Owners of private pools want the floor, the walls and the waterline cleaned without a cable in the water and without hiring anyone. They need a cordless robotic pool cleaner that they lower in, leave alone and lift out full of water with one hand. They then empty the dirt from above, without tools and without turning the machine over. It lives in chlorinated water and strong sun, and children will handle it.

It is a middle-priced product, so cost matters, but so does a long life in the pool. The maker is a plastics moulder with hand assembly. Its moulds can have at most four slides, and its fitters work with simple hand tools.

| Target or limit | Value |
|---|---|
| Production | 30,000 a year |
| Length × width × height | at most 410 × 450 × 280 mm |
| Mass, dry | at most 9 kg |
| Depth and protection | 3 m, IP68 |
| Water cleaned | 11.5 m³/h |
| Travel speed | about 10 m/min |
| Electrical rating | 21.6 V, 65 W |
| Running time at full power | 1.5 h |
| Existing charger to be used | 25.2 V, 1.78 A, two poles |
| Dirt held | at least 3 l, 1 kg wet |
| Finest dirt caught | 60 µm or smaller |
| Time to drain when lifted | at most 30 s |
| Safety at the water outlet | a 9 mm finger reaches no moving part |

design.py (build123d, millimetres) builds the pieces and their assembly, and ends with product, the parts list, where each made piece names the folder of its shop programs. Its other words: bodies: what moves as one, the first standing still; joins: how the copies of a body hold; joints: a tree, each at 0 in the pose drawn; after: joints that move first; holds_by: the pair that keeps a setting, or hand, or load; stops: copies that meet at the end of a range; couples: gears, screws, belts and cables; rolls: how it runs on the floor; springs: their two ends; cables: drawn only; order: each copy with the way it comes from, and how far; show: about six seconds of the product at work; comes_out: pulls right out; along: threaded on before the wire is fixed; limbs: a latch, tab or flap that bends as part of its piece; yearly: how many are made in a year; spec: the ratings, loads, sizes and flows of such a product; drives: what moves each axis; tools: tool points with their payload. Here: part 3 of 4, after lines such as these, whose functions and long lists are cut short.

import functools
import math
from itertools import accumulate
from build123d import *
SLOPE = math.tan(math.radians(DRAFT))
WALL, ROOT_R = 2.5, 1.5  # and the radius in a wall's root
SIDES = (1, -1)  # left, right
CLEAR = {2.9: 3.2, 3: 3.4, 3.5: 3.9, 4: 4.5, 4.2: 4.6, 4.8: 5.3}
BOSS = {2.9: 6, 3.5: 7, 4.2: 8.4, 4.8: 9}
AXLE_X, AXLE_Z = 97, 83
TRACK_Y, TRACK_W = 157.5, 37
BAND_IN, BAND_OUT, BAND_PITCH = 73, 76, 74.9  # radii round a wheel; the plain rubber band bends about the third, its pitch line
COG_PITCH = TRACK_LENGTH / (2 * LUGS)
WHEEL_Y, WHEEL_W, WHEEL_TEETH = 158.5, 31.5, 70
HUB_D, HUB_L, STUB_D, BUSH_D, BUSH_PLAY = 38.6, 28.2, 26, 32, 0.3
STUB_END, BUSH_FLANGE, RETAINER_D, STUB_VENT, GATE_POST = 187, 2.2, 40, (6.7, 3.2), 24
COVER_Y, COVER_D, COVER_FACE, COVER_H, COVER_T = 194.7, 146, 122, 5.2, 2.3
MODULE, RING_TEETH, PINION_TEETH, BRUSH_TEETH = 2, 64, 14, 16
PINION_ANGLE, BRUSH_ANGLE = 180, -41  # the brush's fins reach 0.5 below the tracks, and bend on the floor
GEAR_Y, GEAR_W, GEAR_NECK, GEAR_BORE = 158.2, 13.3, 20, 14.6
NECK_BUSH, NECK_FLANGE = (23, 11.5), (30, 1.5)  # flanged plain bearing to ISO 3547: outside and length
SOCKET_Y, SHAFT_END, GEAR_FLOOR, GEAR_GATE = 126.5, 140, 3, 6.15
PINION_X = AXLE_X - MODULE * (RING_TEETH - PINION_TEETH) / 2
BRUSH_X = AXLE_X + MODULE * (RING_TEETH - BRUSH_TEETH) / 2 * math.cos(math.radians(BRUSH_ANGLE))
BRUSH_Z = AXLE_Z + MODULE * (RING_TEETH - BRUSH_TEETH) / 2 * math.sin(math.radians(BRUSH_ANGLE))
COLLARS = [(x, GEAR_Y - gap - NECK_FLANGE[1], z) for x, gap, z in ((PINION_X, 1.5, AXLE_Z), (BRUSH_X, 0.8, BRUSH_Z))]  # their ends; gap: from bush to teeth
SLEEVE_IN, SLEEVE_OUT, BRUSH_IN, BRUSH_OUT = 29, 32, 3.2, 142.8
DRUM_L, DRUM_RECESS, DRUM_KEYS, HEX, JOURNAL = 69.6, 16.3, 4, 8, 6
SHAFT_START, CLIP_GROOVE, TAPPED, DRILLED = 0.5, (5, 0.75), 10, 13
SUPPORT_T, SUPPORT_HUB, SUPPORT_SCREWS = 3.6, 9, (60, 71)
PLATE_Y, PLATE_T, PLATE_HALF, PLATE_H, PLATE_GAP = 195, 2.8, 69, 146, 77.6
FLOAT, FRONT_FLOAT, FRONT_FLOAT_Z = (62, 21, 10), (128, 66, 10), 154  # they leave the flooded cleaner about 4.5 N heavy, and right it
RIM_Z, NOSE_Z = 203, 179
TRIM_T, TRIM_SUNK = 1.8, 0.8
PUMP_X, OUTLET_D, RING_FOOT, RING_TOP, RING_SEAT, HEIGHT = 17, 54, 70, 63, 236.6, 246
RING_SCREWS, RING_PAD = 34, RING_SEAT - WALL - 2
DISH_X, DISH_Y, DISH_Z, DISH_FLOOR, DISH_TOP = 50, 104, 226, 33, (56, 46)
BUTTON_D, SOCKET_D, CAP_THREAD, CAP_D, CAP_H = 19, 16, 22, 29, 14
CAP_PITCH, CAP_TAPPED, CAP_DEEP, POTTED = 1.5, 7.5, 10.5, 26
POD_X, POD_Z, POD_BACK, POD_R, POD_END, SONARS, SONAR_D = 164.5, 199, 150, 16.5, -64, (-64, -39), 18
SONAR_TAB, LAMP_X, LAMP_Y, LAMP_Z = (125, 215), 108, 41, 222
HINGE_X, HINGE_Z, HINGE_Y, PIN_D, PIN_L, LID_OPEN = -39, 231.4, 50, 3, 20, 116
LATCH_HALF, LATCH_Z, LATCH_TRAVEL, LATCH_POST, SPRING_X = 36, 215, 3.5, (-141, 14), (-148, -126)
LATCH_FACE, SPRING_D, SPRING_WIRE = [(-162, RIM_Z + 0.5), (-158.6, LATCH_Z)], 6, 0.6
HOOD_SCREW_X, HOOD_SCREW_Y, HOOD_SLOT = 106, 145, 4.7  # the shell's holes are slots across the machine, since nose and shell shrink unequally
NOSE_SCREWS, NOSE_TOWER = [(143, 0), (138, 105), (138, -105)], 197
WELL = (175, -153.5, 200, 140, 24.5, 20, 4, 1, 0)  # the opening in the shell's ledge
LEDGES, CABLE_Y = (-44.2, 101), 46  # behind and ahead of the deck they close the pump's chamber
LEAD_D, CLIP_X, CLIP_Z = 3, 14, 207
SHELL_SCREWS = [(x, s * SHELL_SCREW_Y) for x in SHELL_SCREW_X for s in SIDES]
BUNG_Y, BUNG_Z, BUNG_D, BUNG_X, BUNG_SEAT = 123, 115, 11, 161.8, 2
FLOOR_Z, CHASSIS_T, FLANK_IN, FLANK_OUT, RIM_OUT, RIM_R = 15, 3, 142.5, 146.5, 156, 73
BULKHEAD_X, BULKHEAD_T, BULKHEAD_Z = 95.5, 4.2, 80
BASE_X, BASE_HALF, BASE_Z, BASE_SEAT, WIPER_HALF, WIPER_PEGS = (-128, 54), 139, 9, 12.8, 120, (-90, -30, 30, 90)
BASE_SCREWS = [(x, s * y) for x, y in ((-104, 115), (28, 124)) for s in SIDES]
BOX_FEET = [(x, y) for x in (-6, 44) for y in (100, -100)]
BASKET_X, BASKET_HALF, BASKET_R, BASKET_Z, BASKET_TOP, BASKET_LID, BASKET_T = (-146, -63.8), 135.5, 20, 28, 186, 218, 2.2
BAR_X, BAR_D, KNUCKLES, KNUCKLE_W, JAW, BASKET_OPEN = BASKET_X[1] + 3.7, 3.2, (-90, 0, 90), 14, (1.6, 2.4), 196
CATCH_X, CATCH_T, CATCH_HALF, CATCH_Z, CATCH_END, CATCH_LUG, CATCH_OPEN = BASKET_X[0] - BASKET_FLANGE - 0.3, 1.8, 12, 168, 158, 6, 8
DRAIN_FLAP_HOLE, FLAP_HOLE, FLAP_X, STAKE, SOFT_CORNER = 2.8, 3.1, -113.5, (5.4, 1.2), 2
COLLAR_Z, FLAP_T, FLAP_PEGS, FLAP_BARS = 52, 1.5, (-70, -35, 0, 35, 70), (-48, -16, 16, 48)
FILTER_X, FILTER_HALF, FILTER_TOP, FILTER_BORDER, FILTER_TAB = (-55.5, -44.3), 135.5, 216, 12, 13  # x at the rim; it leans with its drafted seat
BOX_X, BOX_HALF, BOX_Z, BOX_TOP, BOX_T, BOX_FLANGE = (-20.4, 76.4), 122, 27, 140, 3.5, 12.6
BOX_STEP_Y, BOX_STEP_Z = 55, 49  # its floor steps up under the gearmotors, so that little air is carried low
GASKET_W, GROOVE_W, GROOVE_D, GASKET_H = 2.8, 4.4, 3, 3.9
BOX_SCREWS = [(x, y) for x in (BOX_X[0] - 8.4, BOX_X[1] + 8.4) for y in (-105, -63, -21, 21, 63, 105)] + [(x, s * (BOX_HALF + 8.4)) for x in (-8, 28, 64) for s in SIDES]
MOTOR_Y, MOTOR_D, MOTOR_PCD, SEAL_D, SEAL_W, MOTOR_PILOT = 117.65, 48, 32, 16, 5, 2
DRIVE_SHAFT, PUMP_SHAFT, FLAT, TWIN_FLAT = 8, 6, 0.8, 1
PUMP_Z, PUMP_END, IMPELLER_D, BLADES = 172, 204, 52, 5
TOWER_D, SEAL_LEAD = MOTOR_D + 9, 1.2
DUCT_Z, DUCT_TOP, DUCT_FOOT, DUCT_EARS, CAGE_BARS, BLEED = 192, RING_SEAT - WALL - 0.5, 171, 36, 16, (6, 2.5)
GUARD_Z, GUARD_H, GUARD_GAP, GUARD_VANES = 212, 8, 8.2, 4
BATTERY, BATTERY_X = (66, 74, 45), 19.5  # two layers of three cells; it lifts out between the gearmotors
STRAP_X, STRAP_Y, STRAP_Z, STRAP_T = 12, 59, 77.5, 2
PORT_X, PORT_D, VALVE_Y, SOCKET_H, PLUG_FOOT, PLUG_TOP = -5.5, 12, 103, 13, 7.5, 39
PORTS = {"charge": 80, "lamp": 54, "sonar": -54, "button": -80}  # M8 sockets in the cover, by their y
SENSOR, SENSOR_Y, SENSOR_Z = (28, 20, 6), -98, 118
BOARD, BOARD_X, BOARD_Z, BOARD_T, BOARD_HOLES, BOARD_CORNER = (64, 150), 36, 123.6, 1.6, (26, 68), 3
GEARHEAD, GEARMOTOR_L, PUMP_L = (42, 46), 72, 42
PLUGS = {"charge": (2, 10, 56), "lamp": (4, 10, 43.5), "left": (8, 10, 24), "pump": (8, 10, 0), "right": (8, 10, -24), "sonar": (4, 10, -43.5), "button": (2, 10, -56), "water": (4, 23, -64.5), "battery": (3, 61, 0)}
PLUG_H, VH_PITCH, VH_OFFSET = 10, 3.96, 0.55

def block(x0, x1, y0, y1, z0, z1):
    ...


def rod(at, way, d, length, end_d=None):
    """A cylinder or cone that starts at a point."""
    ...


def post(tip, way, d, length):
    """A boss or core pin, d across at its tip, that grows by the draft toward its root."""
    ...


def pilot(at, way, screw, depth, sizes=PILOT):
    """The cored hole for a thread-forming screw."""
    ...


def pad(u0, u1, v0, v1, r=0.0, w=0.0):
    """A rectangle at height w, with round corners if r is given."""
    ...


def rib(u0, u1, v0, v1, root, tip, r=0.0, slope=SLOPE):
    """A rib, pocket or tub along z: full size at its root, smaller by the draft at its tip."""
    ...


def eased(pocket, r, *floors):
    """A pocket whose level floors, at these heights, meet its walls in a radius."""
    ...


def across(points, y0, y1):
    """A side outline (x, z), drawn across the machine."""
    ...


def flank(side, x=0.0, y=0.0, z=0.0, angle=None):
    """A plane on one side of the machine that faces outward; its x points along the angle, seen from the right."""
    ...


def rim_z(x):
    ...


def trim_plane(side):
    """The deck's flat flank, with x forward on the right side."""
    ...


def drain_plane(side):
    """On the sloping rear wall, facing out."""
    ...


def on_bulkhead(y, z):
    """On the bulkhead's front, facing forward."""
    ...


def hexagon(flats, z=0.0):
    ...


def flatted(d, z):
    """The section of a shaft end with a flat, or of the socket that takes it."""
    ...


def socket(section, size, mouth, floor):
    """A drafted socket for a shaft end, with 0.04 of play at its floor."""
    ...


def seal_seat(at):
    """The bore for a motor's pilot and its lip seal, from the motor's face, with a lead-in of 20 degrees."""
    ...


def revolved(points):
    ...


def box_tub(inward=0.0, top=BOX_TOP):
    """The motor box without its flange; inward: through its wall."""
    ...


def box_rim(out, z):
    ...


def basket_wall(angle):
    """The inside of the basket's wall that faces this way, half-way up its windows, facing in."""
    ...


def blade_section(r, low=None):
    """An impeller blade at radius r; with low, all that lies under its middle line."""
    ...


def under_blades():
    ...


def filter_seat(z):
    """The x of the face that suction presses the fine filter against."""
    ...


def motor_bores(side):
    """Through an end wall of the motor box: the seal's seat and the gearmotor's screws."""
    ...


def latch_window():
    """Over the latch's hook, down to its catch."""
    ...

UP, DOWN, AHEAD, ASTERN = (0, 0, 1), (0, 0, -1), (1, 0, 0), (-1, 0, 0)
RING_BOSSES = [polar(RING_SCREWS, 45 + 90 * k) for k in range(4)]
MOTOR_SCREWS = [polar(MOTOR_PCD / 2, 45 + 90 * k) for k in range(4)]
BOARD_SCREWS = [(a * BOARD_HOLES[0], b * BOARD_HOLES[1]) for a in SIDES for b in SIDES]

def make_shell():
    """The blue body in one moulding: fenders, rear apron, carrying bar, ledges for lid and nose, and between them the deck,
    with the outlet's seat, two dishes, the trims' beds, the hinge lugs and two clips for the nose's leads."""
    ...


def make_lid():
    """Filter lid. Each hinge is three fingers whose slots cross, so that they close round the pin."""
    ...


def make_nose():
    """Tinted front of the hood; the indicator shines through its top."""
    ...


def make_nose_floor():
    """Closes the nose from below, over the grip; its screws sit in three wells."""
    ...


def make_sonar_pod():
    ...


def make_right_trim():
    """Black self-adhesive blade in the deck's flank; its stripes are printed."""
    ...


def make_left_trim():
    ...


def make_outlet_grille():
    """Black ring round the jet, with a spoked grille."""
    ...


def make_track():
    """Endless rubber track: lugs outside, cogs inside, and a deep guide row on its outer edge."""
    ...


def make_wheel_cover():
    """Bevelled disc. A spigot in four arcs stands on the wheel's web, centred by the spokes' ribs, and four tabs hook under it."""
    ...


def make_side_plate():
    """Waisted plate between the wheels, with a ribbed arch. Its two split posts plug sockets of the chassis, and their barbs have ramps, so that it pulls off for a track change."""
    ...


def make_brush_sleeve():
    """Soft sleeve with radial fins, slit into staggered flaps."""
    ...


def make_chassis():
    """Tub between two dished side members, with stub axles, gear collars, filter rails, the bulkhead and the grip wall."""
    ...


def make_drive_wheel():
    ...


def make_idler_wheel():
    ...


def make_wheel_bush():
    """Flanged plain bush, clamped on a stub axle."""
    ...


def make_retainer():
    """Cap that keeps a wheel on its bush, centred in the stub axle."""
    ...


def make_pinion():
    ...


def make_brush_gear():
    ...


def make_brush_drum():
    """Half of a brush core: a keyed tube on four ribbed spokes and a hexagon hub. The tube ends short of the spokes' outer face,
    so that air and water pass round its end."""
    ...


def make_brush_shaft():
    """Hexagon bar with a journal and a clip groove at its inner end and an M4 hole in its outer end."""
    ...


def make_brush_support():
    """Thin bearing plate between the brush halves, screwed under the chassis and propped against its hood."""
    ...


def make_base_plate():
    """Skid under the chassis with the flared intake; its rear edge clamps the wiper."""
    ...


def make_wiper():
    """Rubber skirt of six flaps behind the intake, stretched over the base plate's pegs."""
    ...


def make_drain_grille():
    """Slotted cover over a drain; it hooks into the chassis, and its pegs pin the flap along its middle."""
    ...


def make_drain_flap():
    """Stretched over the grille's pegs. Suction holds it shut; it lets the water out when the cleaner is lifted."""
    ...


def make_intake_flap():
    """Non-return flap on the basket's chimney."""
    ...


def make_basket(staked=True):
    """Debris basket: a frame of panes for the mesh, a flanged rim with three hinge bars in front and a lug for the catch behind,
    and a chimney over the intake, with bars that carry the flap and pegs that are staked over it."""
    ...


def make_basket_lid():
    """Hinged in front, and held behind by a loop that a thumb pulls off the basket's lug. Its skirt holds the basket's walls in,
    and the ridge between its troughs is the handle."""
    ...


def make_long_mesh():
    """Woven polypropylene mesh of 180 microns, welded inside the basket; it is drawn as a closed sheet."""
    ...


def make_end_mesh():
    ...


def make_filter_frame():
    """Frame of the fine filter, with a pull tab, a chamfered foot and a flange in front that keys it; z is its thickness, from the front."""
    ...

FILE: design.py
def make_pleated_pack():
    """Pleated polyester of 50 microns with a potted edge, as bought."""
    half, folds = FILTER_HALF - FILTER_BORDER - 0.8, 82
    low, high = FLOOR_Z + CHASSIS_T + FILTER_BORDER + 0.7, FILTER_TOP - FILTER_BORDER - 0.7
    line = [(-half + k * 2 * half / folds, 2 + 7 * (k % 2)) for k in range(folds + 1)]
    with BuildPart() as p:
        add(across(line + [(x, z + 1.5) for x, z in line[::-1]], low, high))
        extrude(pad(-half, half, low, high, w=2) - pad(3 - half, half - 3, low + 3, high - 3, w=2), amount=3, dir=UP)
    return p.part


def make_latch():
    """Button that slides in the lid; its hook catches under the shell's ledge. The hook's ramp runs out to a point,
    which passes inside the ledge on the lid's arc."""
    x, y = LATCH_POST
    low, edge, catch = LATCH_Z - WALL, WELL[1] + 0.3, RIM_Z - WALL - 0.2
    with BuildPart() as p:
        add(across([*LATCH_FACE[::-1], (-159.5, RIM_Z + 0.5), (-156.8, low), (-150, low), (-150, LATCH_Z)], -LATCH_HALF, LATCH_HALF) & rib(-170, -140, -LATCH_HALF - 0.05, LATCH_HALF + 0.05, LATCH_Z + 1, RIM_Z))
        extrude(pad(-152, -119, -24, 24, 2, low), amount=WALL, dir=UP)
        hook = [(edge - 2, low), (edge - 2, catch - 0.3), (edge + 1.6, catch - 5.4), (edge + 3.1, catch - 4.4), (edge + 3.4, low)]
        add(across(hook, -10, 10) & rib(-170, -140, -10, 10, low, catch - 8))
        add(rib(SPRING_X[0] - WALL, SPRING_X[1] - 6, -5.2, 5.2, LATCH_Z, LATCH_Z + 6) - rib(SPRING_X[0] - 0.03, SPRING_X[1], -3.35, 3.35, LATCH_Z + 6, LATCH_Z))
        with BuildSketch(Plane.XY.offset(low)):
            with Locations(*[(x - LATCH_TRAVEL / 2, s * y) for s in SIDES]):
                SlotCenterToCenter(LATCH_TRAVEL - 0.2, BOSS[3.5] + 0.3)
        extrude(amount=WALL, mode=Mode.SUBTRACT)
        add(latch_window(), mode=Mode.SUBTRACT)
    return p.part


def make_latch_spring():
    """Coil spring at its fitted length, 6 shorter than free, drawn as a tube."""
    with BuildPart() as p:
        Cylinder(SPRING_D / 2, SPRING_X[1] - SPRING_X[0], align=(Align.CENTER, Align.CENTER, Align.MIN))
        Hole(SPRING_D / 2 - SPRING_WIRE)
    return p.part


def make_bung():
    """Hides a screw of the carrying bar."""
    with BuildPart() as p:
        with BuildSketch(Plane.XZ):
            Polygon((0, 1), (BUNG_D / 2 - 1.6, 1), (BUNG_D / 2 - 1.5, 0), (BUNG_D / 2 - 0.3, 0), (BUNG_D / 2 + 0.3, 0.6), (BUNG_D / 2 + 0.3, 2.3), (BUNG_D / 2 - 0.5, 2.8), (0, 3), align=None)
        revolve(axis=Axis.Z)
    return p.part


def make_charging_cap(tapped=True):
    with BuildPart() as p:
        add(rod((0, 0, 0), UP, CAP_D - 1.6, CAP_H - 1.5, CAP_D - 2.4))
        with PolarLocations(0, 20):
            add(rib(CAP_D / 2 - 2, CAP_D / 2 - 0.4, -0.9, 0.9, 0, CAP_H - 4))
        with PolarLocations(0, 40):
            add(rib(CAP_D / 2 - 2, CAP_D / 2, -0.55, 0.55, 0, 5))
        add(rod((0, 0, CAP_H - 1.5), UP, 6, 1.5, 5))
        add(post((0, 0, CAP_DEEP), DOWN, CAP_THREAD - CAP_PITCH - 0.1, CAP_DEEP), mode=Mode.SUBTRACT)
        if tapped:
            add(rod((0, 0, 0), UP, CAP_THREAD, CAP_TAPPED), mode=Mode.SUBTRACT)
    return p.part


def make_cap_seal():
    """Disc in the cap, squeezed by 0.4 on the socket's rim."""
    with BuildPart() as p:
        with BuildSketch():
            Circle((CAP_THREAD - CAP_PITCH) / 2 + 0.1)
        extrude(amount=3)
    return p.part


def make_duct():
    """Shroud round the impeller, centred on the pump motor's tower by a cage that keeps leads out. Vanes and a ring above the blades
    stop a child's finger, and two notches in its top let out the air that the deck traps."""
    r, tower, plate = OUTLET_D / 2, PUMP_Z + BOX_T, DUCT_Z + WALL
    ring, top = r - GUARD_GAP, GUARD_Z + GUARD_H
    hub = ring - 1.4 - GUARD_GAP
    with BuildPart() as p:
        with BuildSketch(Plane.XY.offset(DUCT_Z)):
            Circle(r + 5.2)
            SlotCenterToCenter(2 * DUCT_EARS, 12, rotation=90)
            Circle(r + 2, mode=Mode.SUBTRACT)
        extrude(amount=WALL)
        with BuildSketch(Plane.XZ):
            Polygon((r + 1.4, DUCT_Z), (r + 2.6, DUCT_Z), (r + 2.6, plate), (r + 2.1, DUCT_TOP), (r + 0.25, DUCT_TOP), (r, GUARD_Z), (r + 0.2, plate), align=None)
            Polygon((ring - 1.4, GUARD_Z), (ring, GUARD_Z), (ring - 0.1, top), (ring - 1.3, top), align=None)
            Polygon((0, GUARD_Z), (hub, GUARD_Z), (hub - 0.1, top), (hub - 1.6, top), (hub - 1.7, GUARD_Z + 2), (0, GUARD_Z + 2), align=None)
        revolve(axis=Axis.Z)
        with PolarLocations(0, GUARD_VANES, start_angle=45):
            add(rib(hub - 1, r + 1, -0.8, 0.8, GUARD_Z, top))
        bar = rib(r + 0.6, r + 5, -1.1, 1.1, DUCT_Z, DUCT_FOOT - 1) - revolved([(0, tower), (TOWER_D / 2 + 0.1, tower), (TOWER_D / 2 + 0.15, DUCT_FOOT), (TOWER_D / 2 + 0.9, DUCT_FOOT - 1), (0, DUCT_FOOT - 1)])
        with PolarLocations(0, CAGE_BARS):
            add(bar - rod((0, 0, tower), UP, 2 * r + 3.2, DUCT_Z - tower, 2 * r + 2.8))
        add([post((0, s * DUCT_EARS, DUCT_FOOT), UP, 9.6, DUCT_Z - DUCT_FOOT) for s in SIDES])
        add([post((0, s * DUCT_EARS, DUCT_FOOT + WALL), UP, 6.2, 25) for s in SIDES] + [rod((0, s * DUCT_EARS, DUCT_FOOT), UP, CLEAR[2.9], WALL) for s in SIDES], mode=Mode.SUBTRACT)
        add(rib(-40, 40, -BLEED[0] / 2, BLEED[0] / 2, DUCT_TOP, DUCT_TOP - BLEED[1]), mode=Mode.SUBTRACT)
    return p.part

def make_impeller():
    """Five-bladed axial impeller on the pump shaft's flat; z is from the motor's face."""
    end = PUMP_END - PUMP_Z
    with BuildPart() as p:
        with PolarLocations(0, BLADES):
            add(Solid.make_loft([blade_section(7.5), blade_section(IMPELLER_D / 2 + 1)], True))
        add(rod((0, 0, 0), UP, IMPELLER_D, 50), mode=Mode.INTERSECT)
        add(rod((0, 0, end + 3), DOWN, 20.2, 18, 20.9).cut(*under_blades()))  # under each blade the hub's draft is reversed
        add(rod((0, 0, end + 3), DOWN, 20, 18, 19.3))
        add(rod((0, 0, end), DOWN, 15, 16, 15.6) - rod((0, 0, end - 10), UP, 10.4, 10, 10.8), mode=Mode.SUBTRACT)
        add([socket(flatted, PUMP_SHAFT, end - 10, end), rod((0, 0, end), UP, CLEAR[3], 3)], mode=Mode.SUBTRACT)
    return p.part


def make_motor_box():
    """Watertight tub for motors, battery and board, with a grooved flange."""
    groove, (w, long, _) = BOX_TOP - GROOVE_D, BATTERY
    ring = lambda a, b, z: Solid.extrude(box_rim(b, z) - box_rim(a, z), (0, 0, BOX_TOP - z))
    floor = BOX_Z + BOX_T
    with BuildPart() as p:
        add(box_tub())
        extrude(box_rim(BOX_FLANGE, groove), amount=CHASSIS_T, dir=DOWN)
        extrude(box_rim(GROOVE_W + 0.5, groove), amount=GROOVE_D, dir=UP)
        add([rod((x, y, groove), UP, BOSS[3.5] + 0.6, GROOVE_D) for x, y in BOX_SCREWS] + [post((x, y, BOX_TOP - 12), UP, BOSS[3.5], 7) for x, y in BOX_SCREWS])
        add([rib(BOX_X[0] - 5, BOX_X[0] + 2.5, y - 1.7, y + 1.7, groove - 1, BOX_STEP_Z + 5) for y in (-84, -42, 0, 42, 84)])
        add([post((PINION_X, s * (MOTOR_Y + MOTOR_PILOT + SEAL_W + SEAL_LEAD), AXLE_Z), (0, -s, 0), SEAL_D + 6, 5.8) for s in SIDES])
        add([post((x, y, FLOOR_Z + CHASSIS_T), UP, BOSS[4.2], BOX_STEP_Z - FLOOR_Z - 2) for x, y in BOX_FEET])
        add([rib(x - 1.4, x + 1.4, math.copysign(BOX_STEP_Y - 1, y), y, BOX_STEP_Z + 1, BOX_Z) for x, y in BOX_FEET])
        add([eased(box_tub(BOX_T), ROOT_R, floor, BOX_STEP_Z + BOX_T), ring(-1.5, GROOVE_W - 1.5, groove)], mode=Mode.SUBTRACT)
        inside = [post((STRAP_X, s * STRAP_Y, STRAP_Z), DOWN, BOSS[3.5], STRAP_Z - BOX_STEP_Z - BOX_T) for s in SIDES]
        for s in SIDES:  # the battery's cradle, and the pads that set each gearmotor square to the sloping wall
            inside += [rib(BATTERY_X + s * (w / 2 + 0.2), BATTERY_X + s * (w / 2 + 3), -25, 25, floor, floor + 8), rib(BATTERY_X - 20, BATTERY_X + 20, s * (long / 2 + 0.2), s * (long / 2 + 2.2), floor, floor + 8)]
            inside += [block(PINION_X + x - 4, PINION_X + x + 4, s * MOTOR_Y, s * (MOTOR_Y + 1), AXLE_Z + (y - 4 if y < 0 else -2), AXLE_Z + y + 4) - rod((PINION_X, s * 90, AXLE_Z), (0, s, 0), SEAL_D + 1, 20) for x, y in MOTOR_SCREWS]
        add(inside)
        holes = [pilot((x, y, BOX_TOP), DOWN, 3.5, 12) for x, y in BOX_SCREWS] + [pilot((x, y, FLOOR_Z + CHASSIS_T), UP, 4.2, 29) for x, y in BOX_FEET]
        holes += [pilot((STRAP_X, s * STRAP_Y, STRAP_Z), DOWN, 3.5, 24) for s in SIDES] + [bore for s in SIDES for bore in motor_bores(s)]
        holes += [flank(s, PINION_X, MOTOR_Y + BOX_T - 0.1, AXLE_Z) * rod((x, y, 0), UP, 8.8, 2) for s in SIDES for x, y in MOTOR_SCREWS]
        add(holes, mode=Mode.SUBTRACT)
    return p.part


def make_box_gasket():
    """Endless silicone gasket, squeezed by 23 per cent."""
    mid = GROOVE_W / 2 - 1.5
    with BuildPart() as p:
        extrude(box_rim(mid + GASKET_W / 2, 0) - box_rim(mid - GASKET_W / 2, 0), amount=GASKET_H, dir=UP)
    return p.part


def make_box_cover():
    """Lid of the motor box, with the pump motor's tower, the duct's and the board's posts, and holes for four sockets and a relief valve."""
    top = BOX_TOP + BOX_T
    with BuildPart() as p:
        extrude(box_rim(BOX_FLANGE, top - 1), amount=BOX_T - 1, dir=DOWN)
        loft([box_rim(BOX_FLANGE, top - 1), box_rim(BOX_FLANGE - 0.3, top)], ruled=True)
        extrude(box_rim(-BOX_T - 0.3, BOX_TOP) - box_rim(-BOX_T - 2.1, BOX_TOP), amount=2.5, dir=DOWN)
        add([rib(BOX_X[0] + (28 if 40 < abs(y) < 90 else 0), BOX_X[1], y - 1, y + 1, top, top + 7) for y in (-114, -92, -68, -36, 36, 68, 92, 114)] + [rib(PUMP_X + 25, BOX_X[1], -1, 1, top, top + 7)])
        add([post((PUMP_X, 0, PUMP_Z + BOX_T), DOWN, TOWER_D, PUMP_Z - BOX_TOP), post((PUMP_X, 0, PUMP_Z + MOTOR_PILOT + SEAL_W + SEAL_LEAD), DOWN, SEAL_D + 6, 5.8)])
        add([post((PUMP_X, s * DUCT_EARS, DUCT_FOOT), DOWN, BOSS[2.9], DUCT_FOOT - top) for s in SIDES])
        add([post((BOARD_X + x, y, BOARD_Z), UP, BOSS[2.9], BOX_TOP - BOARD_Z) for x, y in BOARD_SCREWS])
        holes = [post((PUMP_X, 0, PUMP_Z), DOWN, MOTOR_D + 2, PUMP_Z - BOX_TOP), seal_seat(Pos(PUMP_X, 0, PUMP_Z))]
        holes += [pilot((PUMP_X, s * DUCT_EARS, DUCT_FOOT), DOWN, 2.9, 21) for s in SIDES]
        holes += [rod((PUMP_X + x, y, PUMP_Z), UP, CLEAR[4], BOX_T) for x, y in MOTOR_SCREWS] + [rod((x, y, BOX_TOP), UP, CLEAR[3.5], BOX_T) for x, y in BOX_SCREWS]
        holes += [rod((PORT_X, y, BOX_TOP), UP, PORT_D + 0.3, BOX_T) for y in (*PORTS.values(), VALVE_Y)] + [pilot((BOARD_X + x, y, BOARD_Z), UP, 2.9, 15) for x, y in BOARD_SCREWS]
        add(holes, mode=Mode.SUBTRACT)
    return p.part


def make_battery_strap():
    """Stainless strap over the battery."""
    with BuildPart() as p:
        with BuildSketch():
            RectangleRounded(2 * STRAP_Y + 14, 14, SOFT_CORNER)
            with Locations((-STRAP_Y, 0), (STRAP_Y, 0)):
                Circle(2, mode=Mode.SUBTRACT)
        extrude(amount=STRAP_T)
    return p.part


def foam(length, width, thick):
    with BuildPart() as p:
        with BuildSketch():
            RectangleRounded(length, width, SOFT_CORNER)
        extrude(amount=thick)
    return p.part


def make_battery_pad():
    """Squeezed by a third under the strap."""
    return foam(BATTERY[1] - 12, 14, 3)


def make_float():
    """Stick-on float on the chassis, behind the side plate."""
    return foam(*FLOAT)


def make_front_float():
    """Two layers on the bulkhead lighten the nose, so that it rises on to a wall."""
    return foam(*FRONT_FLOAT)


def make_main_board():
    """Bare board of the controller and the three motor drivers."""
    with BuildPart() as p:
        with BuildSketch():
            RectangleRounded(*BOARD, BOARD_CORNER)
            with Locations(*BOARD_SCREWS):
                Circle(1.6, mode=Mode.SUBTRACT)
            with Locations(*[(PLUGS["battery"][1] - BOARD_X + VH_OFFSET, k * VH_PITCH) for k in (-1, 0, 1)]):  # JST VH pins
                Circle(0.85, mode=Mode.SUBTRACT)
        extrude(amount=BOARD_T)
    return p.part


# Bought pieces, drawn to their outer sizes
def turned(points):
    with BuildPart() as p:
        with BuildSketch(Plane.XZ):
            Polygon(*points, align=None)
        revolve(axis=Axis.Z)
    return p.part


def screw(d, length, head, high, tip):
    """A pan-head screw with a cross recess; tip: the length and end diameter of its point."""
    with BuildPart() as p:
        add(turned([(0, -length), (tip[1] / 2, -length), (d / 2, tip[0] - length), (d / 2, 0), (head / 2, 0), (head / 2, high * 0.55), (head * 0.32, high), (0, high)]))
        with BuildSketch(Plane.XY.offset(high)):
            Rectangle(head * 0.5, head * 0.12)
            Rectangle(head * 0.12, head * 0.5)
        extrude(amount=-high * 0.55, mode=Mode.SUBTRACT)
    return p.part


def tapping_screw(d, length):
    return screw(d, length, round(1.9 * d, 1), round(0.83 * d, 1), (0.8 * d, 0.2 * d))


def motor_case(steps, shaft):
    """A motor's body, behind its face at z = 0, with a pilot and four M4 holes."""
    with BuildPart() as p:
        add(turned([(0, -20), (shaft / 2 + 0.03, -20), (shaft / 2 + 0.03, MOTOR_PILOT), (SEAL_D / 2 - 0.04, MOTOR_PILOT), (SEAL_D / 2 - 0.04, 0), *steps]))
        add([rod((x, y, 0), DOWN, 4, 9) for x, y in MOTOR_SCREWS], mode=Mode.SUBTRACT)
    return p.part


def motor_shaft(d, end, flat, depth, sides, thread):
    """Its end is chamfered and its flats run out in ramps, so that the seal's lip passes unhurt."""
    r, start = d / 2, end - flat
    with BuildPart() as p:
        add(turned([(0, -19.95), (r, -19.95), (r, end - 1.2), (r - 0.5, end), (0, end)]))
        add([across([(s * r, start - 1.7 * depth), (s * (r - depth), start), (s * (r - depth), end), (s * r, end)], -r, r) for s in sides], mode=Mode.SUBTRACT)
        add(rod((0, 0, end), DOWN, thread, 9), mode=Mode.SUBTRACT)
    return p.part


def make_gearmotor():
    (d, long), r = GEARHEAD, MOTOR_D / 2
    return motor_case([(d / 2, 0), (d / 2, -long), (r, -long), (r, 2 - GEARMOTOR_L), (r - 2, -GEARMOTOR_L), (0, -GEARMOTOR_L)], DRIVE_SHAFT)


def make_gearmotor_shaft():
    return motor_shaft(DRIVE_SHAFT, SHAFT_END - MOTOR_Y, SHAFT_END - SOCKET_Y + 0.5, TWIN_FLAT, SIDES, 4)


def make_pump_motor():
    r = MOTOR_D / 2
    return motor_case([(r - 1, 0), (r, -1), (r, 1 - PUMP_L), (r - 1, -PUMP_L), (0, -PUMP_L)], PUMP_SHAFT)


def make_pump_shaft():
    return motor_shaft(PUMP_SHAFT, PUMP_END - PUMP_Z, 11, FLAT, (1,), 3)


def lip_seal(shaft):
    r, big = shaft / 2, SEAL_D / 2 + 0.1
    return turned([(r + 0.3, 0), (big - 0.4, 0), (big, 0.7), (big, SEAL_W), (big - 1.2, SEAL_W), (big - 1.2, 1.2), (r + 1.6, 1.2), (r + 1.6, 4.2), (r + 0.3, 4.2), (r, 3.4), (r, 3)])


def make_neck_bush():
    (d, long), (wide, thick), r = NECK_BUSH, NECK_FLANGE, GEAR_NECK / 2 + 0.04
    return turned([(r, thick - long), (d / 2 - 0.5, thick - long), (d / 2, thick - long + 0.8), (d / 2, 0), (wide / 2, 0), (wide / 2, thick), (r + 0.5, thick), (r, thick - 0.5)])


def make_cover_socket():
    """M8 socket to IEC 61076-2-104, potted behind; it goes in from inside the box, and its O-ring lies under the cover."""
    with BuildPart() as p:
        add(turned([(0, -12), (4.5, -12), (4.5, 0), (PORT_D / 2, 0), (PORT_D / 2, PLUG_FOOT - 0.3), (4, PLUG_FOOT - 0.3), (4, SOCKET_H - 0.4), (3.6, SOCKET_H), (0, SOCKET_H)]))
        extrude(hexagon(15), amount=4, dir=DOWN)
    return p.part


def make_lead_plug():
    """M8 plug with a screw collar, moulded on to its lead; it is thin enough to pass the deck's holes and their nuts."""
    return turned([(4, PLUG_FOOT), (5, PLUG_FOOT), (5, 17), (4.5, 17), (4.5, 30), (2.6, PLUG_TOP), (0, PLUG_TOP), (0, SOCKET_H), (4, SOCKET_H)])


def make_relief_valve():
    """It lets out the gas of a failing cell, and the box is leak-tested through its hole."""
    with BuildPart() as p:
        add(turned([(2.5, -8), (PORT_D / 2, -8), (PORT_D / 2, 3.5), (7, 3.5), (7, 7), (6, 8), (0, 8), (0, 2), (2.5, 2)]))
        extrude(hexagon(15) - Face(Wire.make_circle(5)), amount=3.5, dir=UP)
    return p.part


def nut(thread, flats, high):
    with BuildPart() as p:
        extrude(hexagon(flats), amount=high, dir=UP)
        Hole(thread / 2)
    return p.part


def potted(r):
    """The back of a panel part that stands in water: a cup of resin over its terminals, and the lead's moulded sleeve."""
    return [(0, -POTTED), (2.4, -POTTED), (3, 5 - POTTED), (r - 1.6, 5 - POTTED), (r - 1, 6 - POTTED), (r - 1, -14.5)]


def make_power_button():
    r = BUTTON_D / 2
    return turned([*potted(r), (r, -14), (r, 0), (r + 2.5, 0), (r + 2.5, 1.5), (r + 0.5, 2.5), (r, 2.5), (r, 2), (r - 0.5, 2), (r - 1, 3.6), (0, 4)])


def make_charging_socket():
    r, big = SOCKET_D / 2, CAP_THREAD / 2
    return turned([*potted(r), (r, -12), (r, 0), (big + 2, 0), (big + 2, 1.5), (big, 1.5), (big, 8), (9, 8), (9, CAP_DEEP - 1), (6, CAP_DEEP - 1), (6, 1), (0, 1)])


def make_sonar():
    """Potted twin transducer, with a tab for two screws."""
    x, z = SONAR_TAB
    with BuildPart() as p:
        add([block(x + 6, POD_BACK - 3, SONARS[0] - 11, SONARS[1] + 11, POD_Z - 11, z - 1), block(x - 5, x + 8, SONARS[0] - 6, SONARS[1] + 6, z - WALL, z)])
        add([rod((POD_BACK - 3, y, POD_Z), AHEAD, SONAR_D, POD_X - POD_BACK + 2.2) for y in SONARS])
        add([rod((x, y, z), DOWN, CLEAR[2.9], WALL) for y in SONARS], mode=Mode.SUBTRACT)
    return p.part


def make_indicator():
    with BuildPart() as p:
        extrude(pad(-6, 6, -LAMP_Y - 5, LAMP_Y + 5, 3), amount=WALL, dir=DOWN)
        extrude(pad(-5, 5, 7 - LAMP_Y, LAMP_Y - 7, 3), amount=7, dir=UP)
        with Locations((0, -LAMP_Y), (0, LAMP_Y)):
            Hole(CLEAR[2.9] / 2)
    return p.part


def plug(ways):
    """A keyed header, JST XH (VH for the battery); only the header is soldered, but its plug is drawn as one with it."""
    long, wide = (VH_PITCH * ways, 8.5) if ways == 3 else (2.5 * ways + 2.4, 5.8)
    with BuildPart() as p:
        Box(wide, long, PLUG_H - 3, align=(Align.CENTER, Align.CENTER, Align.MIN))
        Box(wide - 1.6, long - 1.6, PLUG_H, align=(Align.CENTER, Align.CENTER, Align.MIN))
        add(block(0, wide / 2, -0.6, 0.6, 0, PLUG_H))
    return p.part


def make_clip():
    """E-clip DIN 6799 for a groove of 5."""
    with BuildPart() as p:
        with BuildSketch():
            Circle(5.5)
            Circle(2.5, mode=Mode.SUBTRACT)
            Polygon((0, -2), (6, -2.4), (6, 2.4), (0, 2), align=None, mode=Mode.SUBTRACT)
        extrude(amount=0.7)
    return p.part


def facing(at, way, x_dir=None):
    return Plane(origin=at, z_dir=way, x_dir=x_dir).location


def on_flank(side, x, y, z, angle=None):
    return flank(side, x, y, z, angle).location


# The wheels' teeth stand between the track's cogs, and each gear's teeth in the ring's gaps
FRONT = AXLE_X + BAND_PITCH * math.pi / 2
WHEEL_ANGLE = math.degrees(((FRONT // COG_PITCH + 0.5) * COG_PITCH - FRONT) / BAND_PITCH)
PINION_TURN = PINION_ANGLE + (WHEEL_ANGLE - PINION_ANGLE) * RING_TEETH / PINION_TEETH
BRUSH_TURN = BRUSH_ANGLE + (WHEEL_ANGLE - BRUSH_ANGLE) * RING_TEETH / BRUSH_TEETH
WHEELS = [(s, x, angle) for x, angle in ((AXLE_X, WHEEL_ANGLE), (-AXLE_X, 180 - WHEEL_ANGLE)) for s in SIDES]
GEARS = [(s, x, y, z) for x, y, z in COLLARS for s in SIDES]
PLUG_Z = BOARD_Z - BOARD_T
SPRING_Z = LATCH_Z + 3.1
SENSOR_X = BOX_X[0] + BOX_T + (BOX_TOP - SENSOR_Z) * SLOPE

if __name__ == "__main__":
    track, cover, plate, bush, retainer = make_track(), make_wheel_cover(), make_side_plate(), make_wheel_bush(), make_retainer()
    drive_wheel, idler_wheel, pinion, brush_gear = make_drive_wheel(), make_idler_wheel(), make_pinion(), make_brush_gear()
    sleeve, drum, shaft, clip = make_brush_sleeve(), make_brush_drum(), make_brush_shaft(), make_clip()
    gearmotor, output, neck_bush, grille, flap = make_gearmotor(), make_gearmotor_shaft(), make_neck_bush(), make_drain_grille(), make_drain_flap()
    long_mesh, end_mesh, bung, foam_float, drive_seal = make_long_mesh(), make_end_mesh(), make_bung(), make_float(), lip_seal(DRIVE_SHAFT)
    cover_socket, cover_nut, lead_plug = make_cover_socket(), nut(PORT_D, 14, 3), make_lead_plug()
    ports = lambda *names: [Location((PORT_X, PORTS[name], BOX_TOP), 30) for name in names]
    small, medium, m4 = tapping_screw(2.9, 9.5), tapping_screw(3.5, 13), screw(4, 10, 8, 3.1, (0.5, 3.1))
    short, long, stout = tapping_screw(4.2, 13), tapping_screw(4.2, 16), tapping_screw(4.8, 19)
    washer, pin = turned([(2.15, 0), (6, 0), (6, 1), (2.15, 1)]), turned([(0, 0), (1.2, 0), (1.5, 0.3), (1.5, PIN_L - 0.3), (1.2, PIN_L), (0, PIN_L)])
    front_float, plugs = make_front_float(), {ways: plug(ways) for ways in (2, 3, 4, 8)}
    plugged = lambda ways: [facing((x, y, PLUG_Z), DOWN, AHEAD) * plugs[ways] for n, x, y in PLUGS.values() if n == ways]
    filter_place = facing((filter_seat(0), 0, 0), (-1, 0, SLOPE), (0, -1, 0))
    assembly = Compound(children=[
        Location() * make_chassis(),  # Chassis-1
        Location() * make_shell(),  # Shell-1
        Location() * make_lid(),  # Lid-1
        Location() * make_nose(),  # Nose-1
        Location() * make_nose_floor(),  # Nose floor-1
        Location() * make_sonar_pod(),  # Sonar pod-1
        Location() * make_sonar(),  # Sonar-1
        Location((LAMP_X, 0, LAMP_Z)) * make_indicator(),  # Indicator-1
        trim_plane(1).offset(-TRIM_SUNK).location * make_left_trim(),  # Left trim-1
        trim_plane(-1).offset(-TRIM_SUNK).location * make_right_trim(),  # Right trim-1
        Location((PUMP_X, 0, RING_SEAT)) * make_outlet_grille(),  # Outlet grille-1
        Location((PUMP_X, 0, 0)) * make_duct(),  # Duct-1
        Location((DISH_X, -DISH_Y, DISH_Z)) * make_power_button(),  # Power button-1
        facing((DISH_X, -DISH_Y, DISH_Z - WALL), DOWN) * nut(BUTTON_D, 22, 3),  # Button nut-1
        Location((DISH_X, DISH_Y, DISH_Z)) * make_charging_socket(),  # Charging socket-1
        facing((DISH_X, DISH_Y, DISH_Z - WALL), DOWN) * nut(SOCKET_D, 19, 3),  # Socket nut-1
        Location((DISH_X, DISH_Y, DISH_Z + 1.6)) * make_charging_cap(),  # Charging cap-1
        Location((DISH_X, DISH_Y, DISH_Z + CAP_DEEP - 1.4)) * make_cap_seal(),  # Cap seal-1
        Location() * make_latch(),  # Latch button-1
        facing((SPRING_X[0], 0, SPRING_Z), AHEAD) * make_latch_spring(),  # Latch spring-1
        *[facing((LATCH_POST[0], s * LATCH_POST[1], LATCH_Z - WALL - 0.2), DOWN) * washer for s in SIDES],  # Latch washer
        *[facing((LATCH_POST[0], s * LATCH_POST[1], LATCH_Z - WALL - 1.2), DOWN) * medium for s in SIDES],  # Latch screw
        *[facing((HINGE_X, s * (HINGE_Y - 4.7), HINGE_Z), (0, s, 0)) * pin for s in SIDES],  # Hinge pin
        *[facing((HOOD_SCREW_X, s * HOOD_SCREW_Y, rim_z(HOOD_SCREW_X) - 3.6), DOWN) * medium for s in SIDES],  # Hood screw
        *[facing((x, y, NOSE_TOWER - WALL), DOWN) * medium for x, y in NOSE_SCREWS],  # Nose screw
        *[facing((SONAR_TAB[0], y, SONAR_TAB[1] - WALL), DOWN) * small for y in SONARS],  # Sonar screw
        *[facing((LAMP_X, s * LAMP_Y, LAMP_Z - WALL), DOWN) * small for s in SIDES],  # Indicator screw
        *[facing((PUMP_X + x, y, RING_PAD), DOWN) * small for x, y in RING_BOSSES],  # Grille screw
        *[Location((PUMP_X, s * DUCT_EARS, DUCT_FOOT + WALL)) * small for s in SIDES],  # Duct screw
        *[Location((x, y, RIM_Z)) * stout for x, y in SHELL_SCREWS],  # Shell screw
        *[facing((BUNG_X + BUNG_SEAT, s * BUNG_Y, BUNG_Z), AHEAD) * medium for s in SIDES],  # Bar screw
        *[facing((BUNG_X + BUNG_SEAT + 2, s * BUNG_Y, BUNG_Z), AHEAD) * bung for s in SIDES],  # Bung
        *[on_flank(s, 0, TRACK_Y, AXLE_Z) * track for s in SIDES],  # Track
        *[on_flank(s, x, WHEEL_Y, AXLE_Z, angle) * drive_wheel for s, x, angle in WHEELS[:2]],  # Drive wheel
        *[on_flank(s, x, WHEEL_Y, AXLE_Z, angle) * idler_wheel for s, x, angle in WHEELS[2:]],  # Idler wheel
        *[on_flank(s, x, COVER_Y, AXLE_Z, angle) * cover for s, x, angle in WHEELS],  # Wheel cover
        *[on_flank(s, x, RIM_OUT, AXLE_Z) * bush for s, x, _ in WHEELS],  # Wheel bush
        *[on_flank(s, x, STUB_END, AXLE_Z) * retainer for s, x, _ in WHEELS],  # Retainer
        *[on_flank(s, x, STUB_END + WALL, AXLE_Z) * stout for s, x, _ in WHEELS],  # Wheel screw
        *[on_flank(s, 0, PLATE_Y, AXLE_Z) * plate for s in SIDES],  # Side plate
        *[on_flank(s, 0, FLANK_OUT, AXLE_Z - 2) * foam_float for s in SIDES],  # Float
        *[on_bulkhead(s * 71, FRONT_FLOAT_Z).offset(k * FRONT_FLOAT[2]).location * front_float for k in (0, 1) for s in SIDES],  # Front float
        *[on_flank(s, PINION_X, GEAR_Y, AXLE_Z, PINION_TURN) * pinion for s in SIDES],  # Pinion
        *[on_flank(s, BRUSH_X, GEAR_Y, BRUSH_Z, BRUSH_TURN) * brush_gear for s in SIDES],  # Brush gear
        *[on_flank(s, x, SHAFT_END + GEAR_FLOOR, z) * m4 for s, x, _, z in GEARS],  # Gear screw
        *[on_flank(*place) * neck_bush for place in GEARS],  # Neck bush
        *[on_flank(s, BRUSH_X, 0, BRUSH_Z, BRUSH_TURN) * shaft for s in SIDES],  # Brush shaft
        *[on_flank(s, BRUSH_X, BRUSH_IN + DRUM_RECESS - 0.7, BRUSH_Z) * clip for s in SIDES],  # Shaft clip
        *[on_flank(s, BRUSH_X, y, BRUSH_Z, BRUSH_TURN) * Rot(turn, 0, 0) * drum for s in SIDES for y, turn in ((BRUSH_IN, 0), (BRUSH_OUT, 180))],  # Brush drum
        *[on_flank(s, BRUSH_X, BRUSH_IN + WALL, BRUSH_Z, BRUSH_TURN) * sleeve for s in SIDES],  # Brush sleeve
        Location() * make_brush_support(),  # Brush support-1
        *[facing((x, 0, FLOOR_Z - CHASSIS_T), DOWN) * medium for x in SUPPORT_SCREWS],  # Support screw
        Location() * make_base_plate(),  # Base plate-1
        Location() * make_wiper(),  # Wiper-1
        *[facing((x, y, BASE_SEAT), DOWN) * short for x, y in BASE_SCREWS],  # Base screw
        *[facing((x, y, FLOOR_Z), DOWN) * long for x, y in BOX_FEET],  # Foot screw
        *[drain_plane(s).location * grille for s in SIDES],  # Drain grille
        *[drain_plane(s).location * flap for s in SIDES],  # Drain flap
        Location() * make_basket(),  # Basket-1
        Location() * make_basket_lid(),  # Basket lid-1
        *[basket_wall(angle).location * long_mesh for angle in (0, 180)],  # Long mesh
        *[basket_wall(angle).location * end_mesh for angle in (90, 270)],  # End mesh
        Location((FLAP_X, 0, COLLAR_Z)) * make_intake_flap(),  # Intake flap-1
        filter_place * make_filter_frame(),  # Filter frame-1
        filter_place * make_pleated_pack(),  # Pleated pack-1
        Location() * make_motor_box(),  # Motor box-1
        Location((0, 0, BOX_TOP - GROOVE_D)) * make_box_gasket(),  # Box gasket-1
        Location() * make_box_cover(),  # Box cover-1
        *[Location((x, y, BOX_TOP + BOX_T)) * medium for x, y in BOX_SCREWS],  # Cover screw
        *[on_flank(s, PINION_X, MOTOR_Y, AXLE_Z) * gearmotor for s in SIDES],  # Gearmotor
        *[on_flank(s, PINION_X, MOTOR_Y, AXLE_Z, PINION_TURN) * output for s in SIDES],  # Gearmotor shaft
        *[on_flank(s, PINION_X, MOTOR_Y + MOTOR_PILOT, AXLE_Z) * drive_seal for s in SIDES],  # Drive seal
        *[on_flank(s, PINION_X + x, MOTOR_Y + BOX_T - 0.1, AXLE_Z + z) * m4 for s in SIDES for x, z in MOTOR_SCREWS],  # Sealing screw
        *[Location((PUMP_X + x, y, PUMP_Z + BOX_T)) * m4 for x, y in MOTOR_SCREWS],  # Sealing screw
        Location((PUMP_X, 0, PUMP_Z)) * make_pump_motor(),  # Pump motor-1
        Location((PUMP_X, 0, PUMP_Z)) * make_pump_shaft(),  # Pump shaft-1
        Location((PUMP_X, 0, PUMP_Z + MOTOR_PILOT)) * lip_seal(PUMP_SHAFT),  # Pump seal-1
        Location((PUMP_X, 0, PUMP_Z)) * make_impeller(),  # Impeller-1
        Location((PUMP_X, 0, PUMP_END + 3)) * screw(3, 10, 5.6, 2.4, (0.4, 2.3)),  # Impeller screw-1
        Location((BATTERY_X, 0, BOX_Z + BOX_T)) * foam(*BATTERY),  # Battery-1
        Location((STRAP_X, 0, STRAP_Z - 3), 90) * make_battery_pad(),  # Battery pad-1
        Location((STRAP_X, 0, STRAP_Z), 90) * make_battery_strap(),  # Battery strap-1
        *[Location((STRAP_X, s * STRAP_Y, STRAP_Z + STRAP_T)) * medium for s in SIDES],  # Strap screw
        Location((STRAP_X, -88, BOX_STEP_Z + BOX_T)) * foam(36, 18, 7),  # Desiccant-1
        facing((BOARD_X, 0, BOARD_Z), DOWN, AHEAD) * make_main_board(),  # Main board-1
        *[facing((BOARD_X + x, y, PLUG_Z), DOWN) * small for x, y in BOARD_SCREWS],  # Board screw
        *plugged(2),  # Two-way plug
        *plugged(3),  # Battery plug
        *plugged(4),  # Four-way plug
        *plugged(8),  # Motor plug
        *[place * cover_socket for place in ports("charge", "button")],  # Three-pole socket
        *[place * cover_socket for place in ports("lamp", "sonar")],  # Four-pole socket
        *[place * Pos(0, 0, BOX_T) * cover_nut for place in ports(*PORTS)],  # Cover nut
        *[place * lead_plug for place in ports("charge", "button")],  # Three-pole plug
        *[place * lead_plug for place in ports("lamp", "sonar")],  # Four-pole plug
        Location((PORT_X, VALVE_Y, BOX_TOP + BOX_T), 30) * make_relief_valve(),  # Relief valve-1
        Location((PORT_X, VALVE_Y, BOX_TOP - 4), 30) * nut(PORT_D, 15, 4),  # Valve nut-1
        facing((SENSOR_X, SENSOR_Y, SENSOR_Z), (1, 0, SLOPE), (0, 1, 0)) * foam(*SENSOR),  # Water sensor-1
    ])


def made(name, material, finish, **more):
    return {name: {"folder": name.lower().replace(" ", "_"), "material": material, "finish": finish, **more}}


def bought(name, what, finish, grams=None, **more):
    return {name: {"bought": what, "finish": finish, **({"grams": grams} if grams else {}), **more}}


def stainless(what, *names):
    return {name: {"bought": what, "material": "stainless steel 316", "finish": "stainless steel"} for name in names}


def thread(male, d, pitch, z0, z1, x=0.0, y=0.0):
    return {"male": male, "d": d, "pitch": pitch, "from": [x, y, z0], "to": [x, y, z1]}


def copies(name, *numbers):
    return [f"{name}-{n}" for n in (numbers if len(numbers) > 1 else range(1, numbers[0] + 1))]


def put(what, way=None, travel=0, **more):
    return {"put": [what] if isinstance(what, str) else what, **({"from": list(way), "travel": travel} if way else {}), **more}


def each_side(name, travel, *numbers):
    """The left copies come from the left, the right ones from the right."""
    return [put([f"{name}-{n + k}" for n in numbers or (1,)], (0, s, 0), travel) for k, s in enumerate(SIDES)]


def locking_screw(what, grams, d, pitch):
    return {"bought": what, "finish": "stainless steel", "grams": grams, "material": "stainless steel 316", "threads": [thread(True, d, pitch, 0, -10)]}


def lead(d, *points):
    return {"d": d, "finish": "black rubber", "through": [["frame", list(at), list(way)] for at, way in points]}


def at_plug(name, way):
    return (*PLUGS[name][1:], PLUG_Z - PLUG_H), way


def to_socket(name):
    """From a plug of the board round its rear edge and up to a socket in the cover."""
    (x0, y0), y = PLUGS[name][1:], PORTS[name]
    dip = (PORT_X - x0, y - y0, 0)
    return [at_plug(name, DOWN), (((x0 + PORT_X) / 2, (y0 + y) / 2, PLUG_Z - PLUG_H - math.hypot(*dip) / 2), dip), ((PORT_X, y, PLUG_Z - PLUG_H), UP), ((PORT_X, y, BOX_TOP - 12), UP)]


def from_socket(name):
    return (PORT_X, PORTS[name], BOX_TOP + PLUG_TOP), UP


def to_nose(name):
    """From a plug on the cover through the deck's clip, and over the bulkhead through a notch in the deck's front wall."""
    y, z = math.copysign(CABLE_Y, PORTS[name]), rim_z(BULKHEAD_X) - 0.8
    return [from_socket(name), ((CLIP_X, PORTS[name], CLIP_Z), AHEAD), ((BULKHEAD_X - 8, y, z), AHEAD), ((LEDGES[1], y, z), AHEAD)]


BLUE, BLACK, DARK, GREY, WHITE = "#1c2c74 plastic", "#121212 plastic", "#15161f plastic", "#4a4d52 plastic", "#ecebe2 plastic"
GEARMOTOR = "brushless DC gear motor 21.6 V 12 W, 48 mm, 27:1, 96 rpm, 1.15 N m, Hall sensors"
PUMP_MOTOR = "brushless motor 21.6 V 30 W, 48 mm, 2800 rpm, 0.1 N m, Hall sensors"
MOTOR_THREADS = [thread(False, 4, 0.7, 0, -9, x, y) for x, y in MOTOR_SCREWS]
NAMED_SIDES = (("left", 1, 1), ("right", -1, 2))
LID = ["Lid-1", *copies("Latch washer", 2), *copies("Latch screw", 2), "Latch spring-1"]
LID_UP = {"latch": LATCH_TRAVEL, "lid": LID_OPEN}

LID_AWAY = {name: [-130, 0, 60] for name in (*LID, "Latch button-1")}
DRAIN_WAY = tuple(drain_plane(1).z_dir)

product = {
    "name": "Cordless tracked pool cleaner",
    "yearly": 30000,
    "pieces": {
        **made("Chassis", "ABS", DARK), **made("Shell", "ASA", BLUE), **made("Lid", "ASA", BLUE),
        **made("Nose", "PC", BLACK), **made("Nose floor", "ABS", BLACK), **made("Sonar pod", "PC", BLACK),
        **made("Left trim", "ASA", BLACK), **made("Right trim", "ASA", BLACK), **made("Outlet grille", "ASA", BLACK), **made("Duct", "ABS", BLACK),
        **made("Charging cap", "ASA", BLACK, threads=[thread(False, CAP_THREAD, CAP_PITCH, 0, CAP_TAPPED)]), **made("Cap seal", "silicone", "black rubber"),
        **made("Latch button", "acetal (POM)", BLACK), **made("Bung", "TPE", BLUE),
        **made("Latch spring", "stainless steel 304", "stainless steel"),
        **made("Track", "rubber EPDM", "#deddd0 rubber"), **made("Drive wheel", "acetal (POM)", "#2a2a2c plastic"), **made("Idler wheel", "acetal (POM)", "#2a2a2c plastic"),
        **made("Wheel cover", "ASA", BLACK), **made("Wheel bush", "acetal (POM)", WHITE), **made("Retainer", "acetal (POM)", GREY),
        **made("Side plate", "ASA", BLACK), **made("Float", "foam", "#b9b9aa foam"), **made("Front float", "foam", "black foam"),
        **made("Pinion", "acetal (POM)", WHITE), **made("Brush gear", "acetal (POM)", WHITE),
        **made("Brush shaft", "stainless steel 316", "stainless steel", threads=[thread(False, 4, 0.7, SHAFT_END, SHAFT_END - TAPPED)]),
        **made("Brush drum", "ABS", GREY), **made("Brush sleeve", "TPE", "#33353a rubber"), **made("Brush support", "acetal (POM)", GREY),
        **made("Base plate", "ABS", DARK), **made("Wiper", "rubber EPDM", "black rubber"), **made("Drain grille", "ABS", BLACK), **made("Drain flap", "silicone", "grey rubber"),
        **made("Basket", "PP", GREY, set=True), **made("Basket lid", "PP", GREY), **made("Long mesh", "fabric", "white fabric"), **made("End mesh", "fabric", "white fabric"),
        **made("Intake flap", "silicone", "grey rubber"), **made("Filter frame", "ABS", GREY),
        **made("Motor box", "PC-ABS", BLACK), **made("Box cover", "PC-ABS", BLACK), **made("Box gasket", "silicone", "#c8502a rubber"), **made("Impeller", "PP-GF30", GREY),
        **made("Battery pad", "foam", "black foam"), **made("Battery strap", "stainless steel 304", "stainless steel"), **made("Main board", "FR4", "green"),
        **bought("Gearmotor", GEARMOTOR, "steel", 535, threads=MOTOR_THREADS),
        **bought("Gearmotor shaft", GEARMOTOR, "stainless steel", 15, material="stainless steel 316", threads=[thread(False, 4, 0.7, SHAFT_END - MOTOR_Y, SHAFT_END - MOTOR_Y - 9)]),
        **bought("Pump motor", PUMP_MOTOR, "steel", 340, threads=MOTOR_THREADS),
        **bought("Pump shaft", PUMP_MOTOR, "stainless steel", 11, material="stainless steel 316", threads=[thread(False, 3, 0.5, PUMP_END - PUMP_Z, PUMP_END - PUMP_Z - 9)]),
        **bought("Drive seal", "double lip shaft seal 8 x 16 x 5, FKM, stainless spring", "black rubber", 2, material="rubber FKM"),
        **bought("Pump seal", "double lip shaft seal 6 x 16 x 5, FKM, stainless spring", "black rubber", 2, material="rubber FKM"),
        **bought("Battery", "lithium-ion pack 6S 21700, 21.6 V 5 Ah, with protection board and thermistor", "#2f6fc0 plastic", 490),
        **bought("Desiccant", "silica gel sachet 5 g, self-adhesive", "#d8c8a0 plastic", 5),
        **bought("Sonar", "potted twin underwater ultrasonic range sensor 5 V, UART, IP68", BLACK, 45, material="ABS"),
        **bought("Indicator", "potted RGB LED bar 5 V 0.3 W, IP68", WHITE, 12, material="PC"),
        **bought("Power button", "submersible push button switch 19 mm, 36 V 2 A, back potted on a moulded lead, IP68 on both sides", BLACK, 22, threads=[thread(True, BUTTON_D, 1, 0, -14)]),
        **bought("Button nut", "panel nut M19 x 1", "stainless steel", 3, material="stainless steel 316", threads=[thread(False, BUTTON_D, 1, 0, 3)]),
        **bought("Charging socket", "submersible two-pole panel socket 30 V 5 A, back potted on a moulded lead, IP68 on both sides", BLACK, 17, threads=[thread(True, SOCKET_D, 1, 0, -12), thread(True, CAP_THREAD, CAP_PITCH, 1.5, 8)]),
        **bought("Socket nut", "panel nut M16 x 1", "stainless steel", 3, material="stainless steel 316", threads=[thread(False, SOCKET_D, 1, 0, 3)]),
        **{name: piece for poles in ("Three", "Four") for name, piece in {
            **bought(f"{poles}-pole socket", f"keyed M8 panel socket, {poles.lower()} poles, 30 V 3 A, IP68, potted, with O-ring and lead", "stainless steel", 9, material="stainless steel 316",
                     threads=[thread(True, PORT_D, 1, 0, PLUG_FOOT - 0.3), thread(True, 8, 1, PLUG_FOOT - 0.3, SOCKET_H)]),
            **bought(f"{poles}-pole plug", f"keyed M8 plug, {poles.lower()} poles, 30 V 3 A, IP68, moulded on its lead", BLACK, 5, material="PA6", threads=[thread(False, 8, 1, PLUG_FOOT, SOCKET_H)])}.items()},
        **bought("Cover nut", "panel nut M12 x 1", "stainless steel", 1.4, material="stainless steel 316", threads=[thread(False, PORT_D, 1, 0, 3)]),
        **bought("Relief valve", "one-way pressure relief vent M12 x 1.5, opens at 0.4 bar, IP68, with sealing ring", BLACK, 4, material="PA6", threads=[thread(True, PORT_D, 1.5, 0, -8)]),
        **bought("Valve nut", "lock nut M12 x 1.5", BLACK, 1, material="PA6", threads=[thread(False, PORT_D, 1.5, 0, 4)]),
        **bought("Water sensor", "capacitive through-wall water sensor 5 V, self-adhesive", WHITE, 6, material="ABS"),
        **bought("Neck bush", "flanged plain bearing 20 x 23 x 11.5, filled polymer for use under water", "#3a3a3a plastic", 2.5, material="PPS-GF40"),
        **bought("Two-way plug", "JST XH header and plug, 2 ways, 3 A", WHITE, 0.5), **bought("Four-way plug", "JST XH header and plug, 4 ways, 3 A", WHITE, 0.8),
        **bought("Motor plug", "JST XH header and plug, 8 ways, 3 A", WHITE, 1.5), **bought("Battery plug", "JST VH header and plug, 3 ways, 10 A", WHITE, 2),
        **bought("Pleated pack", "pleated polyester filter medium, 50 microns", "white fabric", 45, material="fabric"),
        "Sealing screw": locking_screw("pan head sealing screw M4 x 10 with captive O-ring and nylon patch", 2, 4, 0.7),  # a fused nylon patch grips the thread; no adhesive comes near the PC-ABS
        "Gear screw": locking_screw("pan head screw M4 x 10 with thread-locking patch", 2, 4, 0.7),
        "Impeller screw": locking_screw("pan head screw M3 x 10 with thread-locking patch", 1, 3, 0.5),
        **stainless("TAPPING 2.9x9.5", "Sonar screw", "Indicator screw", "Grille screw", "Duct screw", "Board screw"),
        **stainless("TAPPING 3.5x13", "Latch screw", "Hood screw", "Nose screw", "Bar screw", "Support screw", "Cover screw", "Strap screw"),
        **stainless("TAPPING 4.2x13", "Base screw"), **stainless("TAPPING 4.2x16", "Foot screw"), **stainless("TAPPING 4.8x19", "Wheel screw", "Shell screw"),
        **stainless("large washer 4.3 x 12 x 1", "Latch washer"), **stainless("DIN6799 5", "Shaft clip"),
        **stainless("light-duty coiled spring pin 3 x 20", "Hinge pin"),  # ISO 8751; drawn solid and as fitted
    },
    "bodies": {
        "frame": ["Chassis-1"],
        **{f"{side} front wheel": [f"Drive wheel-{n}", f"Wheel cover-{n}"] for side, _, n in NAMED_SIDES},
        **{f"{side} rear wheel": [f"Idler wheel-{n}", f"Wheel cover-{n + 2}"] for side, _, n in NAMED_SIDES},
        **{f"{side} pinion": [f"Gearmotor shaft-{n}", f"Pinion-{n}", f"Gear screw-{n}"] for side, _, n in NAMED_SIDES},
        **{f"{side} brush": [f"Brush shaft-{n}", f"Brush gear-{n}", f"Gear screw-{n + 2}", f"Shaft clip-{n}", f"Brush sleeve-{n}", *copies("Brush drum", 2 * n - 1, 2 * n)] for side, _, n in NAMED_SIDES},
        "impeller": ["Pump shaft-1", "Impeller-1", "Impeller screw-1"],
        "lid": LID,
        "latch": ["Latch button-1"],
        "basket": ["Basket-1", "Intake flap-1", *copies("Long mesh", 2), *copies("End mesh", 2)],
        "basket lid": ["Basket lid-1"],
        "fine filter": ["Filter frame-1", "Pleated pack-1"],
        "charging cap": ["Charging cap-1", "Cap seal-1"],
    },
    "joins": [
        *[[f"Wheel cover-{n + k}", f"{wheel_name}-{n}", "snap"] for wheel_name, k in (("Drive wheel", 0), ("Idler wheel", 2)) for n in (1, 2)],
        *[[f"{name}-{n}", "Chassis-1", how] for name, how in (("Side plate", "snap"), ("Float", "glue"), ("Front float", "glue"), ("Drain grille", "snap")) for n in (1, 2)],
        *[[f"Drain flap-{n}", f"Drain grille-{n}", "press"] for n in (1, 2)], *[[f"Front float-{n + 2}", f"Front float-{n}", "glue"] for n in (1, 2)],
        *[[f"Brush drum-{k}", f"Brush sleeve-{(k + 1) // 2}", "press"] for k in (1, 2, 3, 4)],
        *[[name, "Shell-1", "press"] for name in copies("Hinge pin", 2)], ["Left trim-1", "Shell-1", "glue"], ["Right trim-1", "Shell-1", "glue"],
        *[[name, "Shell-1", "press"] for name in copies("Bung", 2)],
        *[[name, "Motor box-1", "press"] for name in copies("Drive seal", 2)], ["Pump seal-1", "Box cover-1", "press"],
        *[[name, "Basket-1", "weld"] for name in (*copies("Long mesh", 2), *copies("End mesh", 2))],
        *[[name, "Main board-1", "solder"] for name in (*copies("Two-way plug", 2), *copies("Four-way plug", 3), *copies("Motor plug", 3), "Battery plug-1")],
        *[[name, "Chassis-1", "press"] for name in copies("Neck bush", 4)], ["Water sensor-1", "Motor box-1", "glue"],
        ["Basket-1", "Intake flap-1", "stake"], ["Pleated pack-1", "Filter frame-1", "glue"],
        ["Sonar pod-1", "Sonar-1", "glue"], ["Desiccant-1", "Motor box-1", "glue"], ["Cap seal-1", "Charging cap-1", "press"], ["Battery pad-1", "Battery strap-1", "glue"],
    ],
    "joints": [
        *[{"name": f"{side} {name}", "type": "hinge", "on": "frame", "moves": f"{side} {body}", "at": [x, s * y, z], "axis": [0, 1, 0]} for side, s, _ in NAMED_SIDES
          for name, body, x, y, z in (("drive", "front wheel", AXLE_X, WHEEL_Y + HUB_L / 2, AXLE_Z), ("idler", "rear wheel", -AXLE_X, WHEEL_Y + HUB_L / 2, AXLE_Z), ("motor", "pinion", PINION_X, SHAFT_END, AXLE_Z), ("brush", "brush", BRUSH_X, BRUSH_OUT / 2, BRUSH_Z))],
        {"name": "pump", "type": "hinge", "on": "frame", "moves": "impeller", "at": [PUMP_X, 0, PUMP_Z], "axis": [0, 0, 1]},
        {"name": "lid", "type": "hinge", "on": "frame", "moves": "lid", "at": [HINGE_X, 0, HINGE_Z], "axis": [0, 1, 0], "range": [0, LID_OPEN], "after": {"latch": LATCH_TRAVEL}, "holds_by": "hand"},
        {"name": "latch", "type": "slide", "on": "lid", "moves": "latch", "at": [LATCH_POST[0], 0, LATCH_Z], "axis": [1, 0, 0], "range": [0, LATCH_TRAVEL]},
        *[{"name": name, "type": "slide", "on": "frame", "moves": name, "at": [sum(x) / 2, 0, BASKET_TOP], "axis": [0, 0, 1], "range": [0, 200], "comes_out": True, "holds_by": "hand", "after": LID_UP}
          for name, x in (("basket", BASKET_X), ("fine filter", FILTER_X))],
        {"name": "basket lid", "type": "hinge", "on": "basket", "moves": "basket lid", "at": [BAR_X, 0, BASKET_TOP], "axis": [0, 1, 0], "range": [0, BASKET_OPEN],
         "after": {"basket": 200, "basket catch": CATCH_OPEN}, "holds_by": "hand"},
        {"name": "charging cap", "type": "screw", "on": "frame", "moves": "charging cap", "at": [DISH_X, DISH_Y, DISH_Z], "axis": [0, 0, 1], "pitch": CAP_PITCH, "range": [0, 1800], "comes_out": True},
    ],
